Street and park skateboarders need a truck: the steering axle bolted under the deck, two to a board, each carrying two wheels. When the rider leans the deck, the truck must steer the board into the turn, then come back to straight by itself. Riders also slide the truck along kerbs and rails, land jumps on it, and leave it wet and gritty without care. They want to set the steering stiffness themselves with one ordinary wrench.

We expect to sell 100,000 a year. Riders weigh up to 100 kg. The maker is an aluminium foundry with a machine shop. It has no cylindrical grinder and assembles by hand.

The truck must fit:

- decks 222 mm wide, with four No. 10 bolts on either standard pattern, 41.3 × 54.0 mm or 41.3 × 63.5 mm; nothing may stand past the deck face;
- wheels 54 mm across and 32 mm wide, each on two 608 bearings (8 × 22 × 7 mm) whose outer faces lie 24 mm apart in the middle of the wheel. Wheel nuts are 5/16-24 UNF.

| Target | Value |
|---|---|
| Outer faces of wheels to deck edges | within 3 mm a side |
| Axle centre above deck face | at most 60 mm |
| Lean each way, wheels clear of deck | at least 12° |
| Steer of one truck at 12° lean | 8 to 11° |
| Landing, half through each wheel | 2,000 N, nothing bent |
| Steering hardware below the sliding surface, running straight, at any usable setting | at least 1 mm |
| Tools to set the steering | one wrench |
| Mass without wheels | at most 440 g; each 10 g less is worth €0.40 |
| Cost ex works | at most €9 |

**Design reasoning**

## What the deck and wheels fix

The wheels set the width. Two wheels flush with a 222 mm deck have their middles 222 − 32 = 190 mm apart. Taking off 24 mm of bearings and two thin washers leaves about 165 mm for the body between the wheels. Bearings, washers, nuts and a little spare thread bring the axle to 231.8 mm.

Lean sets the height. At 12° the outer edge of a wheel drops about 24 mm toward the deck, and the wheel reaches another 26 mm. An axle 54 mm above the deck face leaves about 4 mm.

## Turning lean into steer

The axle body, the hanger, turns about a slanted axis. The tangent of the steer is the sine of the lean times the tangent of the axis angle to the deck. The brief's 8 to 11° therefore asks for an axis between about 34 and 43°.

I carry the hanger at two points: a ball-ended leg in a plastic cup, and a ring (the yoke) held between two rubber bushings on a kingpin. The ball lies 11.9 mm above the deck face. The middle of the yoke is 30.0 mm higher and 39.4 mm nearer the kingpin end, so the axis lies at 37.3°. At 12° lean the steer is atan(0.208 × 0.761) = 9.0°.

| Choice | Alternative | Why it loses |
|---|---|---|
| Kingpin 20 mm in front of the axle | Kingpin through the beam | It cuts the axle |
| Axis at 37° | 30° or 45° | They steer 6.8° and 11.7° at 12° lean, outside the limits |
| Tube axle, 4 mm bore | Solid axle | 23 g heavier for 7% more bending strength |
| Axle cast in | Axle pressed into a drilled hanger | The bore would be 165 mm deep, 21 diameters |
| Cast hanger | Hanger milled from a block | A 165 × 68 × 54 mm block weighs 1.6 kg. At about €4/kg it takes €6 of the €9 |
| Gravity die casting | Pressure die casting | Faster, but trapped gas rules out the T6 treatment that a piece taking blows needs |
| Aluminium castings | Zinc castings | About 260 g of castings would become 650 g |

## Where a landing goes

Each wheel brings 1,000 N to the axle, 12.6 mm outside the hanger. The tube's section modulus is 45.9 mm³, so the stub sees 1,000 × 12.6 / 45.9 = 274 MPa. If one wheel takes it all, that is 549 MPa. Hardened 42CrMo4 yields near 900 MPa.

The load line passes 15.4 mm from the ball, and the kingpin's line 45.8 mm from it. The lower bushing therefore takes 2,000 × 15.4 / 45.8 = 670 N, and the ball about 1,360 N. Both run straight into the baseplate, through a tower under the bushing and a boss round the cup.

The hanger beam is 20 mm thick. Where the wings to the yoke begin, 42 mm inside the wheel's middle, it sees about 1,000 × 42 / 785 = 54 MPa.

## Letting the yoke rock without touching

The hanger swings 18° each way about its axis, which is 14.5° of lean. A 54 mm wheel then meets the deck. There is no other stop.

- **Kingpin hole.** It is 14 mm across round a 9.5 mm kingpin, a gap of 2.2 mm a side. About 1.5 mm is left at full swing.
- **Bushings.** The edge of the lower seat lifts about 12.6 × sin 16.6° = 3.6 mm. The seat is 2.3 mm deep and the bushing is squeezed 1.2 mm as sold; with the yoke sinking some 0.4 mm, that makes 3.9 mm, so the bushing only just stays in its seat. With the nut backed off until the stack is slack, 2.7 mm is left and the edge lifts out. The seat must be deepened before release.
- **Leg.** It swings 9.7° in the cup, whose bore flares 10°, so only the ball bears.
- **Upper washer.** The hanger is relieved at both sides of the upper seat, where the washer dips.

## One wrench, and a nut that stays below the rail

The nut squeezes both bushings, 2.0 mm in all as sold and 1.06 mm more per turn. It can go back 1.9 turns before the stack is slack, and a nut that shakes off there would throw the rider. A 50.8 mm kingpin would by then fill only about a third of the nut's nylon ring. This one is 52.5 mm long, so its full thread reaches past the ring at every setting. Without a raised crown on the hanger, that length would end only 0.3 mm below the rail at the stiffest setting. The crown therefore stands 1 mm higher, while the axle stays where it is. Splines on the kingpin bite the baseplate, so nobody has to hold the head, which is sunk 6.0 mm from the deck face. A recess in the hanger gives a socket 13 mm from the kingpin's axis to the back wall.

The kingpin leans 15° and ends 2.0 mm below the hanger's crown.

## Pieces and how they are made

At 100,000 a year dies and moulds pay, and they keep machining to holes, seats and the hanger's crown.

| Piece | Material | Process and what it asks |
|---|---|---|
| Baseplate | A356-T6 | Gravity die cast, faced, drilled; 5° draft, filleted roots |
| Hanger | A356-T6 | Gravity die cast round the axle, crown milled, polished; seats and recess open along the pull |
| Axle | 42CrMo4 tube | Turned at each end, hardened; seats keep the drawn size, since there is no grinder |
| Kingpin | 42CrMo4 | Cold headed, splines and thread rolled solid, drilled, hardened, blackened |
| Bushings, 2 | Hard rubber | Cured in hot moulds; 0.5° draft in the bore |
| Pivot cup | TPU | Injection moulded; bore opens to its mouth |
| Cup washers, 2 | S355 | Blanked, dished, pierced, zinc plated |
| Axle washers, 4 | DC01 | Pierced and blanked in one stroke, plated |
| Kingpin nut, axle nuts (2) | Steel, nylon insert | Bought: 3/8-24 and 5/16-24 UNF |

The axle is tempered hotter than the hanger's T6 soak, or the soak would soften it. Drilling the kingpin saves 8 g, worth about €0.30; the drilling must cost less than that.

## Building it up from the deck side

1. Cast the hanger round the finished axle; treat, mill and polish it, then oil the stubs.
2. Press the kingpin into the baseplate until its head seats, and push in the pivot cup.
3. Add the large cup washer and the lower bushing.
4. Tilt the hanger, lower the yoke over the kingpin and guide the ball into its cup.
5. Add the upper bushing, small washer and nut, and set the squeeze.
6. Fit two washers and a nut on each axle end.

## Check against the brief

| Target | Verdict |
|---|---|
| Bolt patterns, deck face | Met: six holes serve both patterns; nothing stands past the face |
| Wheels to deck edges | Met: 222.2 mm over the wheels, 0.1 mm a side past the deck where 3 mm is allowed |
| Axle height | Met: 54.1 mm, limit 60 mm |
| 12° lean | Met as sold, wheel clear by 4 mm; to be tested at the stiffest setting |
| Steer | Met as sold: 9.0°. Open at the stiffest setting: about 8.3° where the yoke sits an estimated 1.9 mm lower, and less under the rider's weight. Measure the squeeze, and steepen the axis if the steer falls below 8° |
| Landing | To be tested; axle stub at 274 MPa, but the hanger's middle and the baseplate are not worked out |
| Hardware below sliding surface | Met as sold: kingpin 2.0 mm, limit 1 mm. About 1.3 mm at the stiffest setting, where the hanger sits lower, still to be worked out with the rider's weight and tolerances; nut at least 2.3 mm at its loosest |
| One wrench | To be tested: only the nut is turned, but the grip of the splines is unproven |
| Return to straight | To be tested |
| Mass | Met: estimated at 383 to 398 g, limit 440 g |
| Cost | Not costed; cast shapes, unground tube and bought nuts serve it |

Besides the shallow lower seat, four weak spots stay open:

- With the nut three turns tighter and the hanger at full swing, the upper washer clears the hanger by an estimated 0.2 mm. A casting may stray 0.4 mm, so they could touch. The relief must be cut deeper.
- The outer wheel bearing has only 3.5 mm of its 7 mm on plain tube. The rest lies over the thread and its run-out, which should start further out.
- Nothing is sealed or greased, so grit will wear the cup. It needs a seal, or a wear test that shows its life.
- Left wet, the blackened kingpin and the oiled axle stubs will rust. They need a coating that suits their fits.

design.py (build123d, millimetres) builds the pieces and their assembly, and ends with product, the parts list, where each made piece names the folder of its shop programs. Its other words: bodies: what moves as one, the first standing still; joins: how the copies of a body hold; joints: a tree, each at 0 in the pose drawn; after: joints that move first; holds_by: the pair that keeps a setting, or hand, or load; followers: pushed along until they touch; springs: their two ends; order: each copy with the way it comes from, and how far; show: about six seconds of the product at work; stands: false if it is held, hung or bolted down; mounted: what a wall, door or bench holds; comes_out: pulls right out; part_of: the larger machine; carries: the load of its use; yearly: how many are made in a year; spec: the ratings, loads, sizes and flows of such a product; turn: leaves its place by turning.

FILE: design.py
"""Skateboard truck with a hollow axle and a hollow kingpin, standing on its deck face."""
from functools import cache
from math import cos, radians, sin, tan

from build123d import *


UNF_PITCH = 25.4 / 24

# Baseplate
PLATE_W, PLATE_L, FLANGE_T = 54.5, 76, 5
PLATE_DRAFT, PLATE_CORNER, PLATE_EDGE, DECK_EDGE = 5, 3.5, 1.2, 0.6
BOLT_D, BOLT_SPAN, BOLT_LONG, BOLT_SHORT = 5.1, 41.3, 63.5, 54  # both standard skateboard deck patterns, No. 10 bolts
BOLT_ROWS = (-BOLT_LONG / 2, BOLT_SHORT - BOLT_LONG / 2, BOLT_LONG / 2)
TOWER_W, TOWER_ROOT = 25, 2.5
PANEL_W, PANEL_DEPTH, PANEL_DRAFT = 8.5, 0.8, 20
PANELS = ((-BOLT_SPAN / 2, -26.5, 17.5), (BOLT_SPAN / 2, -21.5, 16.5))  # x, near end, far end
TOWER_BACK, SADDLE_Z, BOSS_FRONT, BOSS_TOE = 9.5, 9, 11, 4
RIB_W, RIB_ROUND, RIB_FROM, RIB_TO = 9, 2, (-16, 23), (13.5, 10)
POCKET_D, POCKET_MOUTH, POCKET_WALL, POCKET_ROUND = 15, 18.8, 2.8, 1.5
KINGPIN_BORE, BORE_LEAD, SPOTFACE_D, SEAT_STOCK = 9.55, 0.5, 14.287, 1.2
HOLLOW_W, HOLLOW_L, HOLLOW_DEPTH, HOLLOW_CORNER, HOLLOW_ROUND = 19, 26, 5.5, 5, 2

# Kingpin and its stack; heights run along the kingpin from the top of the tower
LEAN, TOWER_Y, TOWER_Z = 15, -20.5, 26
KINGPIN_D, KINGPIN_L, KINGPIN_THREAD, KINGPIN_TIP = 9.525, 52.5, 14.5, 0.7  # 3/8-24 UNF; fills the nut's nylon ring until the bushings are slack
HEAD_D, HEAD_H, HEAD_EDGE, HEAD_ROOT, HEAD_SEAT, KINGPIN_HOLLOW = 13.5, 4, 0.5, 0.4, -15, 4.8
SPLINE_D, SPLINE_L, SPLINE_LEAD = 9.65, 14, 0.5  # drawn plain, at the pitch diameter; the rolled crests stand 0.2 a side higher
KINGPIN_NECK, RUN_OUT = 8.84, 1
CUP_T, CUP_HOLE, CUP_BEND = 1.52, 9.8, 3
LOWER_CUP = dict(d=28.5, flat=21.8, high=4.4, slope=45)
UPPER_CUP = dict(d=22.5, flat=17, high=3.4, slope=40)
YOKE_UNDER, YOKE_TOP, NUT_SEAT = 12.7, 22.2, 28
LOWER_SEAT, UPPER_SEAT = 15, 17.8
BUSHING_D, UPPER_BUSHING_D, UPPER_BUSHING_NECK, BUSHING_BULGE = 25, 24.5, 20, 14
BUSHING_BORE, BUSHING_EDGE, BUSHING_DRAFT = 9.7, 1, 0.5
BUSHING_H, UPPER_BUSHING_H = 14.7, 9.5  # free heights: the nut squeezes the two by 2 mm in all
KINGPIN_NUT = dict(thread=KINGPIN_D, flats=14.29, high=6.6, hexagon=4)  # 3/8-24 UNF, 9/16 in wrench

# Axle: 5/16 in drawn tube, which 608 bearings slide over, with 5/16-24 UNF ends
AXLE_L, AXLE_D = 231.8, 7.938
AXLE_THREAD, AXLE_TIP, NECK_D, NECK_L, NECK_CONE = 10.2, 0.7, 7.2, 1.4, 0.7
AXLE_BORE, KEY_X, KEY_W, KEY_D, KNURL_X = 4, 62, 2, 7.2, (65, 75)  # the knurls are drawn plain
AXLE_BACK, AXLE_UP = 20, 34.5  # from the kingpin, and along it
RING_D, RING_BORE, RING_T = 11, 8.2, 0.61
AXLE_NUT = dict(thread=AXLE_D, flats=12.7, high=6.3, hexagon=4)  # 5/16-24 UNF, 1/2 in wrench
AXLE_NUT_X = 109.9
STAKES, STAKE_W, STAKE_DEPTH = 6, 1.2, 0.25  # dents in a locknut's crown, which keep its nylon ring from turning

# Hanger, about the middle of the axle, with z along the kingpin
HANGER_W, BEAM_R, END_EDGE = 165, 10, 0.8
BEAM_ENDS = ((64, 9.9), (72, 9.8), (78, 9.3), (HANGER_W / 2, 8.4))  # x, radius
WING_X = (0, 10, 21, 31, 42, 53)
WINGS = (  # the (y, z) that draw out the section at each WING_X, from the top of the beam round its front
    ((-2, 11.1), (-2, 11.1), (-2, 11.1), (-2, 11.1), (-1.9, 10.6), (-1.8, 10.05)),  # crown, raised to keep the kingpin below the rail
    ((-6.3, 10), (-6.3, 10), (-6.3, 10), (-6.3, 10), (-5.7, 9.5), (-5, 9)),  # shoulder
    ((-12.5, 3), (-12.5, 3), (-12.5, 3), (-11.5, 3.5), (-10, 5), (-8.5, 6.5)),  # slope
    ((-20, -9), (-20, -9), (-19, -9), (-17, -5), (-13, 0), (-10.5, 3)),  # foot
    ((-36, -11), (-33.5, -11.5), (-26, -11), (-19.5, -8.5), (-14.5, -3.5), (-11.3, 0)),  # brow
    ((-37, -14), (-34.5, -14.5), (-26.5, -14.5), (-20.2, -11.5), (-14.7, -6.5), (-11.2, -3)),  # rim
    ((-37.5, -20), (-35, -20), (-26.5, -19), (-20, -14.5), (-14.3, -9.5), (-10, -6.5)),  # lip
    ((-33, -27), (-30.5, -26), (-22.5, -22.5), (-16.5, -17), (-11.5, -13), (-7.5, -9.5)),  # keel
    ((-2, -27), (-5, -26), (-14.5, -22), (-12, -16), (-8, -12.5), (-4.5, -11)),  # heel
    ((-3, -10), (-5, -7), (-9, -5.5), (-8, -6), (-4, -7), (-1, -8)),  # hollow
    ((6, -10), (6, -7), (5, -7.5), (3.5, -7.5), (3, -7.5), (3, -8)),  # hollow
    ((14, -31), (11.5, -25), (8.5, -18), (7.5, -12), (6.5, -8.5), (6.5, -7.5)),  # web
    ((22, -32), (18, -25.5), (14, -17.5), (11.5, -11), (10, -6), (9.3, -4)),  # edge of the web
    ((10.5, -4), (10.5, -4), (10, -3), (10, -2), (10, -1), (10, 0)),  # back
)
RECESS_BACK, RECESS_DRAFT, RECESS_FLOOR, RECESS_EDGE, FLOOR_CROWN = -7, 2, 1, 0.8, 150
RECESS = ((-1.5, 33, 34), (3, 38.5, 31), (6, 40, 28), (10, 40.5, 26.5), (16, 41, 26.5), (24, 41.5, 27))  # height, width, length
SEAT_PLAY, SEAT_RISE, SEAT_DRAFT, YOKE_HOLE = 0.2, 5.5, 5, 14
RELIEF_BACK, RELIEF = 0.5, ((UPPER_SEAT, 27.5, 24), (23.2, 32, 24.9))  # from the kingpin; height, width, length
PAD_X, PAD_D, PAD_H, PAD_DRAFT = -72, 4, 0.4, 15

# Pivot
LEG_LEAN, LEG_L, LEG_START, LEG_ROOT_D, LEG_BLEND = 20, 45, 5, 15, 3
PIVOT_D, PIVOT_L = 11.9, 8.5
SOCKET_D, SOCKET_RIM, SOCKET_TIP, DRILL_POINT = 17.5, 6, 9.5, 118  # rim and tip from the centre of the ball
PIVOT_PLAY, CUP_GRIP, CUP_FLARE = 0.3, 0.1, 10  # the flare clears the leg, which swings 9.7 degrees at full steer
CRUSH_RIBS, CRUSH_R, CRUSH = 6, 1, 0.25  # ribs round the cup, which the baseplate's bore squeezes flat

# Use, in degrees: the hanger steers until a 54 mm wheel meets the deck, and is swung into place about SWING_AT
STEER, SWING, SWING_AT = 18, 20, (56, -15)
KINGPIN_TURNS, AXLE_TURNS = (-10, 3), (-6, 4)  # from off the thread to the stiffest setting, and to the end of the axle's thread
LANDING = 2000  # newtons on one truck
WHEEL_ROOM = AXLE_NUT_X - HANGER_W / 2 - 2 * RING_T

# Places
FLIP, LEG = Rot(180, 0, 0), Rot(LEAN + LEG_LEAN, 0, 0)
STACK = Pos(0, TOWER_Y, TOWER_Z) * Rot(-LEAN, 0, 0)
YOKE = STACK * Pos(0, 0, (LOWER_SEAT + UPPER_SEAT) / 2)
HANGER = STACK * Pos(0, AXLE_BACK, AXLE_UP)
PIVOT = HANGER * LEG * Pos(0, 0, -LEG_L)
ON_BASE = (Align.CENTER, Align.CENTER, Align.MIN)


def side_point(place, y, z=0):
    """The product's (y, z) of a point that is given in a slanted place."""
    return tuple((place * Pos(0, y, z)).position)[1:]


def creases(part):
    """The edges at which two faces meet at an angle."""
    def angle(edge):
        one, other = (face.normal_at(edge @ 0.5) for face in part.faces() if edge in face.edges())
        return one.get_angle(other)
    return ShapeList(edge for edge in part.edges() if angle(edge) > 5)


def baseplate_casting():
    """Flange, kingpin tower, rib and pivot boss before drilling; both ends lean inward, by the kingpin's angle."""
    lean, draft, rise = (tan(radians(angle)) for angle in (LEAN, PLATE_DRAFT, LEG_LEAN))
    tower_front = (PLATE_L / 2 + TOWER_Y - TOWER_Z * lean) * cos(radians(LEAN))
    back_y, back_z = side_point(STACK, TOWER_BACK)
    rim_y, rim_z = side_point(PIVOT, 0, SOCKET_RIM)
    boss_z = (rim_z + (PLATE_L / 2 - rim_y) * rise) / (1 + rise * lean)
    with BuildPart() as rib:
        with BuildSketch(Plane.XY.offset(FLANGE_T)):
            Rectangle(RIB_W, PLATE_L)
        extrude(amount=TOWER_Z, taper=PLATE_DRAFT)
        with BuildSketch(Plane.YZ):
            Polygon((RIB_FROM[0], FLANGE_T), (RIB_TO[0], FLANGE_T), RIB_TO, RIB_FROM, align=None)
        extrude(amount=RIB_W, both=True, mode=Mode.INTERSECT)
        fillet(rib.edges().group_by(SortBy.LENGTH)[-1], RIB_ROUND)
    with BuildPart() as plate:
        with BuildSketch(Plane.XZ) as front:
            Trapezoid(PLATE_W, FLANGE_T, 90 - PLATE_DRAFT, align=ON_BASE[1:])
            Trapezoid(TOWER_W + 2 * FLANGE_T * draft, 2 * TOWER_Z, 90 - PLATE_DRAFT, align=ON_BASE[1:])
            fillet(front.vertices().group_by(Axis.Y)[1].sort_by(Axis.X)[1:3], TOWER_ROOT)
        extrude(amount=PLATE_L, both=True)
        with BuildSketch(Plane.YZ) as side:
            Polygon((-PLATE_L / 2, 0), (PLATE_L / 2, 0), (PLATE_L / 2 - boss_z * lean, boss_z), side_point(PIVOT, -BOSS_FRONT, SOCKET_RIM),
                    (BOSS_TOE, SADDLE_Z), (back_y + (back_z - SADDLE_Z) * draft, SADDLE_Z), (back_y, back_z), side_point(STACK, -tower_front), align=None)
            fillet(side.vertices().group_by(Axis.Y)[1], TOWER_ROOT)
        extrude(amount=PLATE_W, both=True, mode=Mode.INTERSECT)
        fillet(plate.edges().filter_by_position(Axis.Z, DECK_EDGE, FLANGE_T - DECK_EDGE), PLATE_CORNER)
        fillet(creases(plate.part).filter_by(lambda e: e.center().Z > DECK_EDGE), PLATE_EDGE)
        chamfer(plate.faces().sort_by(Axis.Z)[0].edges(), DECK_EDGE)
        add(rib.part)
        fillet(plate.edges(Select.NEW), PLATE_EDGE)
        for x, near, far in PANELS:
            with BuildSketch(Plane.XY.offset(FLANGE_T)):
                with Locations((x, (near + far) / 2)):
                    SlotOverall(far - near, PANEL_W, rotation=90)
            extrude(amount=-PANEL_DEPTH, taper=PANEL_DRAFT, mode=Mode.SUBTRACT)
        # pocket for the kingpin's head
        with BuildSketch():
            with Locations((0, POCKET_WALL + (POCKET_MOUTH - PLATE_L) / 2)):
                Circle(POCKET_MOUTH / 2)
        with BuildSketch(Plane(STACK).offset(HEAD_SEAT - SEAT_STOCK)):
            Circle(POCKET_D / 2)
        loft(mode=Mode.SUBTRACT)
        fillet(plate.edges(Select.LAST).sort_by(Axis.Z)[-1], POCKET_ROUND)
        # hollow that evens the wall under the saddle
        with BuildSketch():
            RectangleRounded(HOLLOW_W, HOLLOW_L, HOLLOW_CORNER)
        extrude(amount=HOLLOW_DEPTH, taper=2 * PLATE_DRAFT, mode=Mode.SUBTRACT)
        fillet(plate.edges(Select.LAST).group_by(Axis.Z)[-1], HOLLOW_ROUND)
    return plate.part


def socket(d, height):
    """The shape of the drilled seat of the pivot cup, about the centre of the pivot's ball."""
    with BuildPart() as seat:
        with BuildSketch(Plane.XZ):
            Polygon((0, -SOCKET_TIP), (d / 2, d / 2 / tan(radians(DRILL_POINT / 2)) - SOCKET_TIP), (d / 2, height), (0, height), align=None)
        revolve(axis=Axis.Z)
    return seat.part


def make_baseplate():
    with BuildPart() as plate:
        add(baseplate_casting())
        with Locations(*[(side * BOLT_SPAN / 2, y, FLANGE_T) for side in (-1, 1) for y in BOLT_ROWS]):
            Hole(BOLT_D / 2, FLANGE_T)
        with Locations(STACK * Pos(0, 0, HEAD_SEAT - HEAD_H) * FLIP):
            Hole(SPOTFACE_D / 2, HEAD_H)
        with Locations(STACK * Pos(0, 0, HEAD_SEAT) * FLIP):
            CounterSinkHole(KINGPIN_BORE / 2, KINGPIN_BORE / 2 + BORE_LEAD, TOWER_Z, 90)
        add(PIVOT * socket(SOCKET_D, 2 * SOCKET_RIM), mode=Mode.SUBTRACT)
        with Locations(PIVOT * Pos(0, 0, SOCKET_RIM - BORE_LEAD)):
            Cone(SOCKET_D / 2, SOCKET_D / 2 + BORE_LEAD, BORE_LEAD, align=ON_BASE, mode=Mode.SUBTRACT)
    return plate.part


def make_pivot_cup():
    with BuildPart() as cup:
        with BuildSketch(Plane.XY.offset(SOCKET_RIM)):
            Circle((SOCKET_D + CUP_GRIP) / 2)
            with PolarLocations(SOCKET_D / 2 + CRUSH - CRUSH_R, CRUSH_RIBS, 180 / CRUSH_RIBS):
                Circle(CRUSH_R)
        extrude(amount=-SOCKET_RIM - SOCKET_TIP)
        add(socket(2 * SOCKET_D, 2 * SOCKET_RIM), mode=Mode.INTERSECT)
        with BuildSketch(Plane.XZ):
            with BuildLine():
                ball = CenterArc((0, 0), (PIVOT_D + PIVOT_PLAY) / 2, -90, 90 - CUP_FLARE)
                wall = PolarLine(ball @ 1, PIVOT_L, 90 - CUP_FLARE)
                Polyline(wall @ 1, (0, (wall @ 1).Y), ball @ 0)
            make_face()
        revolve(axis=Axis.Z, mode=Mode.SUBTRACT)
    return cup.part


def make_kingpin():
    r, neck, thread = KINGPIN_D / 2, KINGPIN_NECK / 2, KINGPIN_L - KINGPIN_THREAD
    with BuildPart() as pin:
        with BuildSketch(Plane.XZ) as half:
            Polygon((0, -HEAD_H), (HEAD_D / 2, -HEAD_H), (HEAD_D / 2, 0), (SPLINE_D / 2, 0), (SPLINE_D / 2, SPLINE_L), (r, SPLINE_L + SPLINE_LEAD),
                    (r, thread - 2 * RUN_OUT), (neck, thread - RUN_OUT), (neck, thread), (r, thread + r - neck),
                    (r, KINGPIN_L - KINGPIN_TIP), (r - KINGPIN_TIP, KINGPIN_L), (0, KINGPIN_L), align=None)
            fillet(half.vertices().group_by(Axis.Y)[1].sort_by(Axis.X)[0], HEAD_ROOT)
            fillet(half.vertices().group_by(Axis.X)[-1], HEAD_EDGE)
        revolve(axis=Axis.Z)
        Hole(KINGPIN_HOLLOW / 2)
    return pin.part


def dish(cup, level):
    """The room over a cup washer's underside (level 0), or over its inside (level CUP_T)."""
    d, slope = cup["d"], radians(cup["slope"])
    corner = cup["flat"] / 2 - level * tan(slope / 2)
    with BuildPart() as room:
        with BuildSketch(Plane.XZ) as half:
            Polygon((0, level), (corner, level), (d, level + (d - corner) * tan(slope)), (d, d), (0, d), align=None)
            fillet(half.vertices().group_by(Axis.Y)[0].sort_by(Axis.X)[-1], CUP_BEND + CUP_T - level)
        revolve(axis=Axis.Z)
    return room.part


def cup_washer(cup):
    with BuildPart() as washer:
        Cylinder(cup["d"] / 2, cup["high"], align=ON_BASE)
        add(dish(cup, 0), mode=Mode.INTERSECT)
        add(dish(cup, CUP_T), mode=Mode.SUBTRACT)
        Hole(CUP_HOLE / 2)
    return washer.part


def make_lower_cup_washer():
    return cup_washer(LOWER_CUP)


def make_upper_cup_washer():
    return cup_washer(UPPER_CUP)


def make_lower_bushing():
    """A barrel, drawn at its free height."""
    with BuildPart() as bushing:
        with BuildSketch(Plane.XY.offset(BUSHING_H)):
            Circle(BUSHING_D / 2)
        extrude(amount=-BUSHING_H, taper=BUSHING_DRAFT)
        fillet(bushing.edges().sort_by(Axis.Z)[-1], BUSHING_EDGE)
        add(Pos(0, 0, -CUP_T) * dish(LOWER_CUP, CUP_T), mode=Mode.INTERSECT)
        with BuildSketch():
            Circle(BUSHING_BORE / 2)
        extrude(amount=BUSHING_H, taper=-BUSHING_DRAFT, mode=Mode.SUBTRACT)
    return bushing.part


def make_upper_bushing():
    """A bulging cone on its small end, drawn at its free height."""
    high, neck = UPPER_BUSHING_H, UPPER_CUP["high"] - CUP_T
    with BuildPart() as bushing:
        with BuildSketch(Plane.XZ) as half:
            with BuildLine():
                wall = RadiusArc((UPPER_BUSHING_NECK / 2, neck), (UPPER_BUSHING_D / 2, high), -BUSHING_BULGE)
                Polyline(wall @ 1, (0, high), (0, 0), (UPPER_BUSHING_NECK / 2, 0), wall @ 0)
            make_face()
            fillet(half.vertices().sort_by(Axis.X)[-1], BUSHING_EDGE)
        revolve(axis=Axis.Z)
        add(Pos(0, 0, -CUP_T) * dish(UPPER_CUP, CUP_T), mode=Mode.INTERSECT)
        with BuildSketch():
            Circle(BUSHING_BORE / 2)
        extrude(amount=UPPER_BUSHING_H, taper=-BUSHING_DRAFT, mode=Mode.SUBTRACT)
    return bushing.part


def axle_outside():
    end, r = AXLE_L / 2, AXLE_D / 2
    thread, neck = end - AXLE_THREAD, end - AXLE_THREAD - NECK_L
    with BuildPart() as bar:
        with BuildSketch():
            Polygon((0, 0), (end, 0), (end, r - AXLE_TIP), (end - AXLE_TIP, r), (thread + r - NECK_D / 2, r), (thread, NECK_D / 2),
                    (neck, NECK_D / 2), (neck - NECK_CONE, r), (0, r), align=None)
            with Locations((KEY_X, KEY_D / 2)):  # groove that keys the axle in the casting
                Rectangle(KEY_W, r, align=ON_BASE[1:], mode=Mode.SUBTRACT)
            mirror(about=Plane.YZ)
        revolve(axis=Axis.X)
    return bar.part


def make_axle():
    with BuildPart() as axle:
        add(axle_outside())
        with Locations(Plane.YZ):
            Hole(AXLE_BORE / 2)
    return axle.part


def hanger_section(x, radius, wing=()):
    """A round section of the beam, whose front and underside the points of a wing draw out."""
    count = 18
    step = radians(360 / count)
    reach = 3 * radius / (2 + cos(step))
    ring = [(reach * cos(k * step), reach * sin(k * step)) for k in range(1, count + 1 - len(wing))]
    return Face(Wire([Edge.make_bspline([(x, y, z) for y, z in (*ring, *wing)], range(count + 1), 3, periodic=True)]))


@cache
def hanger_body():
    """Beam, wings and yoke in one loft."""
    rows = [(x, BEAM_R, wing) for x, wing in zip(WING_X, zip(*WINGS))] + list(BEAM_ENDS)
    with BuildPart() as body:
        loft([hanger_section(-x, *rest) for x, *rest in rows[:0:-1]] + [hanger_section(*row) for row in rows])
    return body.part


def nut_recess():
    with BuildPart() as recess:
        for rise, width, length in RECESS:
            with BuildSketch(Plane.XY.offset(YOKE_TOP - AXLE_UP + rise)):
                with Locations((0, RECESS_BACK + rise * tan(radians(RECESS_DRAFT)) - length / 2)):
                    Ellipse(width / 2, length / 2)
        loft()
        # the floor is highest in the middle, and falls away to both sides
        with BuildSketch(Plane.XZ):
            with Locations((0, YOKE_TOP - AXLE_UP - FLOOR_CROWN)):
                Circle(FLOOR_CROWN)
        extrude(amount=HANGER_W, both=True, mode=Mode.SUBTRACT)
        fillet(recess.faces().filter_by(GeomType.CYLINDER).edges(), RECESS_FLOOR)
    return recess.part


def washer_relief():
    """Room at both sides of the upper seat, into which the cup washer dips at full steer with the nut tight"""
    with BuildPart() as relief:
        for height, width, length in RELIEF:
            with BuildSketch(Plane(origin=(0, RELIEF_BACK - AXLE_BACK, height - AXLE_UP))):
                Ellipse(width / 2, length / 2)
        loft()
        fillet(relief.faces().sort_by(Axis.Z)[0].edges(), BUSHING_EDGE)
    return relief.part


def make_hanger():
    tower_top = Plane(origin=(0, -AXLE_BACK, -AXLE_UP))
    with BuildPart() as hanger:
        add(hanger_body())
        add(nut_recess(), mode=Mode.SUBTRACT)
        fillet(hanger.edges(Select.NEW), RECESS_EDGE)
        fillet(hanger.faces().filter_by(Plane.YZ).edges(), END_EDGE)
        # flat underside of the yoke
        with BuildSketch(tower_top):
            Rectangle(HANGER_W, 2 * AXLE_BACK)
        extrude(amount=YOKE_UNDER, mode=Mode.SUBTRACT)
        # pivot leg
        with BuildSketch(Plane(LEG * Plane.XZ.location)):
            with BuildLine():
                ball = CenterArc((0, -LEG_L), PIVOT_D / 2, -90, 90)
                Polyline(ball @ 1, (PIVOT_D / 2, PIVOT_L - LEG_L), (LEG_ROOT_D / 2, -LEG_START), (0, -LEG_START), ball @ 0)
            make_face()
        revolve(axis=Axis.Z.located(LEG))
        fillet(hanger.edges(Select.LAST).filter_by(GeomType.BSPLINE), LEG_BLEND)
        # bushing seats, and the oversize hole in which the yoke rocks
        for floor, d, rise in ((UPPER_SEAT, UPPER_BUSHING_D, SEAT_RISE), (LOWER_SEAT, BUSHING_D, -SEAT_RISE)):
            with BuildSketch(tower_top.offset(floor)):
                Circle((d + SEAT_PLAY) / 2)
            extrude(amount=rise, taper=-SEAT_DRAFT, mode=Mode.SUBTRACT)
            fillet(hanger.edges(Select.LAST).filter_by(GeomType.CIRCLE).sort_by(SortBy.RADIUS)[0], BUSHING_EDGE)
        with BuildSketch(tower_top.offset(LOWER_SEAT)):
            Circle(YOKE_HOLE / 2)
        extrude(amount=UPPER_SEAT - LOWER_SEAT, taper=-SEAT_DRAFT, mode=Mode.SUBTRACT)
        add(washer_relief(), mode=Mode.SUBTRACT)
        # small pad under the left end
        with BuildSketch(Plane(origin=(PAD_X, 0, -BEAM_R - PAD_H))):
            Circle(PAD_D / 2)
        extrude(amount=PAD_D / 2, taper=-PAD_DRAFT)
        add(axle_outside(), mode=Mode.SUBTRACT)
    return hanger.part


def make_axle_washer():
    with BuildPart() as washer:
        Cylinder(RING_D / 2, RING_T, align=ON_BASE)
        Hole(RING_BORE / 2)
    return washer.part

def locknut(thread, flats, high, hexagon):
    """A thin locknut, whose crown is rolled over the nylon ring that grips the thread; nut and ring are drawn as one."""
    crown, corner, bevel = 0.485 * flats, 0.6 * flats, 0.06 * flats
    with BuildPart() as nut:
        with BuildSketch():
            RegularPolygon(flats / 2, 6, major_radius=False, rotation=30)
        extrude(amount=high)
        with BuildSketch(Plane.XZ) as half:
            Polygon((0, 0), (crown, 0), (corner, bevel), (corner, hexagon - 3 * bevel), (crown, hexagon), (crown, high), (0, high), align=None)
            fillet(half.vertices().group_by(Axis.Y)[-1].sort_by(Axis.X)[-1], 1.5 * bevel)
        revolve(axis=Axis.Z, mode=Mode.INTERSECT)
        with Locations((0, 0, high)):
            CounterBoreHole(thread / 2, crown - 2 * bevel, bevel / 2)
        with BuildSketch(Plane.XY.offset(high - STAKE_DEPTH)):
            with PolarLocations(crown - 1.5 * bevel, STAKES, 30):
                Rectangle(3 * bevel, STAKE_W)
        extrude(amount=STAKE_DEPTH, mode=Mode.SUBTRACT)
    return nut.part


def make_kingpin_nut():
    return locknut(**KINGPIN_NUT)


def make_axle_nut():
    return locknut(**AXLE_NUT)


if __name__ == "__main__":
    axle_washer, axle_nut = make_axle_washer(), make_axle_nut()
    ends = [HANGER * Rot(0, 90 * side, 0) for side in (-1, 1)]
    assembly = Compound(children=[
        Location() * make_baseplate(),  # Baseplate-1
        STACK * Pos(0, 0, HEAD_SEAT) * make_kingpin(),  # Kingpin-1
        PIVOT * make_pivot_cup(),  # Pivot cup-1
        STACK * make_lower_cup_washer(),  # Lower cup washer-1
        STACK * Pos(0, 0, CUP_T) * make_lower_bushing(),  # Lower bushing-1
        HANGER * make_hanger(),  # Hanger-1
        HANGER * make_axle(),  # Axle-1
        STACK * Pos(0, 0, UPPER_SEAT + UPPER_BUSHING_H) * FLIP * make_upper_bushing(),  # Upper bushing-1
        STACK * Pos(0, 0, NUT_SEAT) * FLIP * make_upper_cup_washer(),  # Upper cup washer-1
        STACK * Pos(0, 0, NUT_SEAT) * make_kingpin_nut(),  # Kingpin nut-1
        *[end * Pos(0, 0, HANGER_W / 2 + k * RING_T) * axle_washer for end in ends for k in range(2)],  # Axle washer
        *[end * Pos(0, 0, AXLE_NUT_X) * axle_nut for end in ends],  # Axle nut
    ])


def unf(male, d, start, end):
    return {"male": male, "d": d, "pitch": UNF_PITCH, "from": start, "to": end}


def way(place):
    """The direction of a place's own z."""
    return list(Plane(place).z_dir)


def on_kingpin(height):
    return (STACK * Pos(0, 0, height)).position


NUT_SIDES, WASHER_SIDES = {1: -1, 2: 1}, {1: -1, 2: -1, 3: 1, 4: 1}
product = {
    "name": "Skateboard truck",
    "yearly": 100000,
    "pieces": {
        "Baseplate": {"folder": "baseplate", "material": "aluminium A356", "finish": "aluminium"},
        "Kingpin": {"folder": "kingpin", "material": "alloy steel 42CrMo4", "finish": "blackened steel",
                    "threads": [unf(True, KINGPIN_D, [0, 0, KINGPIN_L - KINGPIN_THREAD], [0, 0, KINGPIN_L])]},
        "Pivot cup": {"folder": "pivot_cup", "material": "TPU", "finish": "black rubber"},
        "Lower cup washer": {"folder": "lower_cup_washer", "material": "structural steel S355", "finish": "zinc steel"},
        "Upper cup washer": {"folder": "upper_cup_washer", "material": "structural steel S355", "finish": "zinc steel"},
        "Lower bushing": {"folder": "lower_bushing", "material": "rubber", "finish": "#ff7a24 plastic"},
        "Upper bushing": {"folder": "upper_bushing", "material": "rubber", "finish": "#ff7a24 plastic"},
        "Hanger": {"folder": "hanger", "material": "aluminium A356", "finish": "polished aluminium"},
        "Axle": {"folder": "axle", "material": "alloy steel 42CrMo4", "finish": "blackened steel",  # the oiled oxide of the hanger's T6 soak
                 "threads": [unf(True, AXLE_D, [side * (AXLE_L / 2 - AXLE_THREAD), 0, 0], [side * AXLE_L / 2, 0, 0]) for side in (-1, 1)]},
        "Axle washer": {"folder": "axle_washer", "material": "steel DC01", "finish": "brass"},  # yellow passivated zinc
        # the top third of each nut's thread is its nylon ring
        "Kingpin nut": {"bought": "thin nylon-insert locknut 3/8-24 UNF", "material": "steel", "finish": "zinc steel", "grams": 5,
                        "threads": [unf(False, KINGPIN_D, [0, 0, 0], [0, 0, KINGPIN_NUT["high"]])]},
        "Axle nut": {"bought": "thin nylon-insert locknut 5/16-24 UNF", "material": "steel", "finish": "zinc steel", "grams": 3.5,
                     "threads": [unf(False, AXLE_D, [0, 0, 0], [0, 0, AXLE_NUT["high"]])]},
    },
    "bodies": {
        "base": ["Baseplate-1"],
        "hanger": ["Hanger-1", "Axle-1"],
        "kingpin nut": ["Kingpin nut-1"],
        "cup washer": ["Upper cup washer-1"],
        **{f"axle nut {n}": [f"Axle nut-{n}"] for n in NUT_SIDES},
        **{f"washer {n}": [f"Axle washer-{n}"] for n in WASHER_SIDES},
    },
    # the hanger is no plastic overmould: its aluminium is cast round the axle's knurls and grooves
    "joins": [["Kingpin-1", "Baseplate-1", "press"], ["Pivot cup-1", "Baseplate-1", "press"], ["Hanger-1", "Axle-1", "overmould"]],
    "joints": [
        # pivot ball and bushings act as this hinge; the rider's lean turns it, the bushings return it, and it has no stop of its own
        {"name": "steer", "type": "hinge", "on": "base", "moves": "hanger", "at": PIVOT.position,
         "axis": (YOKE.position - PIVOT.position).normalized(), "range": [-STEER, STEER], "holds_by": "load"},
        # what holds each nut is the grip of its nylon ring, which isn't drawn; on a board the axle nuts stop at the wheels' bearings
        {"name": "tighten", "type": "screw", "on": "base", "moves": "kingpin nut", "at": STACK.position, "axis": way(STACK * FLIP), "pitch": UNF_PITCH,
         "range": [360 * turns for turns in KINGPIN_TURNS], "comes_out": True, "holds_by": ["Kingpin nut-1", "Kingpin-1"]},
        *({"name": f"axle nut {n}", "type": "screw", "on": "hanger", "moves": f"axle nut {n}", "at": HANGER.position, "axis": [-side, 0, 0],
           "pitch": UNF_PITCH, "range": [360 * turns for turns in AXLE_TURNS], "comes_out": True, "holds_by": [f"Axle nut-{n}", "Axle-1"]}
          for n, side in NUT_SIDES.items()),
        {"name": "squeeze", "type": "slide", "on": "base", "moves": "cup washer", "at": STACK.position, "axis": way(STACK * FLIP),
         "range": [UNF_PITCH * turns for turns in KINGPIN_TURNS], "comes_out": True},
        # until wheels are fitted, the washers slide between hanger and nut, the outer one first; they also spin freely
        *({"name": f"washer {n}", "type": "slide", "on": "hanger", "moves": f"washer {n}", "at": HANGER.position, "axis": [side, 0, 0],
           "range": [0, WHEEL_ROOM], "after": {f"washer {n + 1}": WHEEL_ROOM} if n % 2 else {}} for n, side in WASHER_SIDES.items()),
    ],
    "followers": [{"joint": "squeeze", "between": ["Upper cup washer-1", "Kingpin nut-1"], "toward": -1}],
    "springs": [{"copy": "Lower bushing-1", "from": ["base", on_kingpin(CUP_T)], "to": ["hanger", on_kingpin(LOWER_SEAT)]},
                {"copy": "Upper bushing-1", "from": ["hanger", on_kingpin(UPPER_SEAT)], "to": ["cup washer", on_kingpin(NUT_SEAT - CUP_T)]}],
    "order": [
        {"put": ["Baseplate-1"]},
        {"put": ["Kingpin-1"], "from": way(STACK * FLIP), "travel": 70},
        {"put": ["Pivot cup-1"], "from": way(PIVOT), "travel": 25},
        {"put": ["Lower cup washer-1"], "from": way(STACK), "travel": 45},
        {"put": ["Lower bushing-1"], "from": way(STACK), "travel": 45},
        # the hanger has no way onto the axle: it is cast round it
        {"group": "hanger", "steps": [{"put": ["Axle-1"]}, {"put": ["Hanger-1"], "from": way(HANGER), "travel": 50}]},
        {"put": ["@hanger"], "turn": {"at": (HANGER * Pos(0, *SWING_AT)).position, "axis": [1, 0, 0], "angle": -SWING}, "from": way(STACK), "travel": 50},
        {"put": ["Upper bushing-1"], "from": way(STACK), "travel": 30},
        {"put": ["Upper cup washer-1"], "from": way(STACK), "travel": 25},
        {"put": ["Kingpin nut-1"], "from": way(STACK), "travel": 20},
        *({"put": [f"Axle washer-{n}"], "from": [side, 0, 0], "travel": 40} for n, side in WASHER_SIDES.items()),
        *({"put": [f"Axle nut-{n}"], "from": [side, 0, 0], "travel": 15} for n, side in NUT_SIDES.items()),
    ],
    "show": [
        {"move": {"steer": STEER}, "seconds": 1.2},
        {"move": {"steer": -STEER}, "seconds": 2},
        {"move": {"steer": 0}, "seconds": 1},
        {"move": {"tighten": 360}, "seconds": 1.2},
        {"move": {"tighten": 0}, "seconds": 0.8},
    ],
    "stands": False,
    "mounted": ["Baseplate-1"],
    "part_of": "skateboard",
    # one landing: half of it comes through each wheel, both at once
    "carries": [{"on": ["Axle-1"], "newtons": LANDING}],
    "spec": {"size": [AXLE_L, None, None], "grams": 383,
             "loads": [{"on": "Axle-1", "newtons": LANDING / 2, "way": [0, 0, -1], "at": (HANGER * Pos(side * (HANGER_W + WHEEL_ROOM) / 2, 0, 0)).position}
                       for side in (-1, 1)]},
}
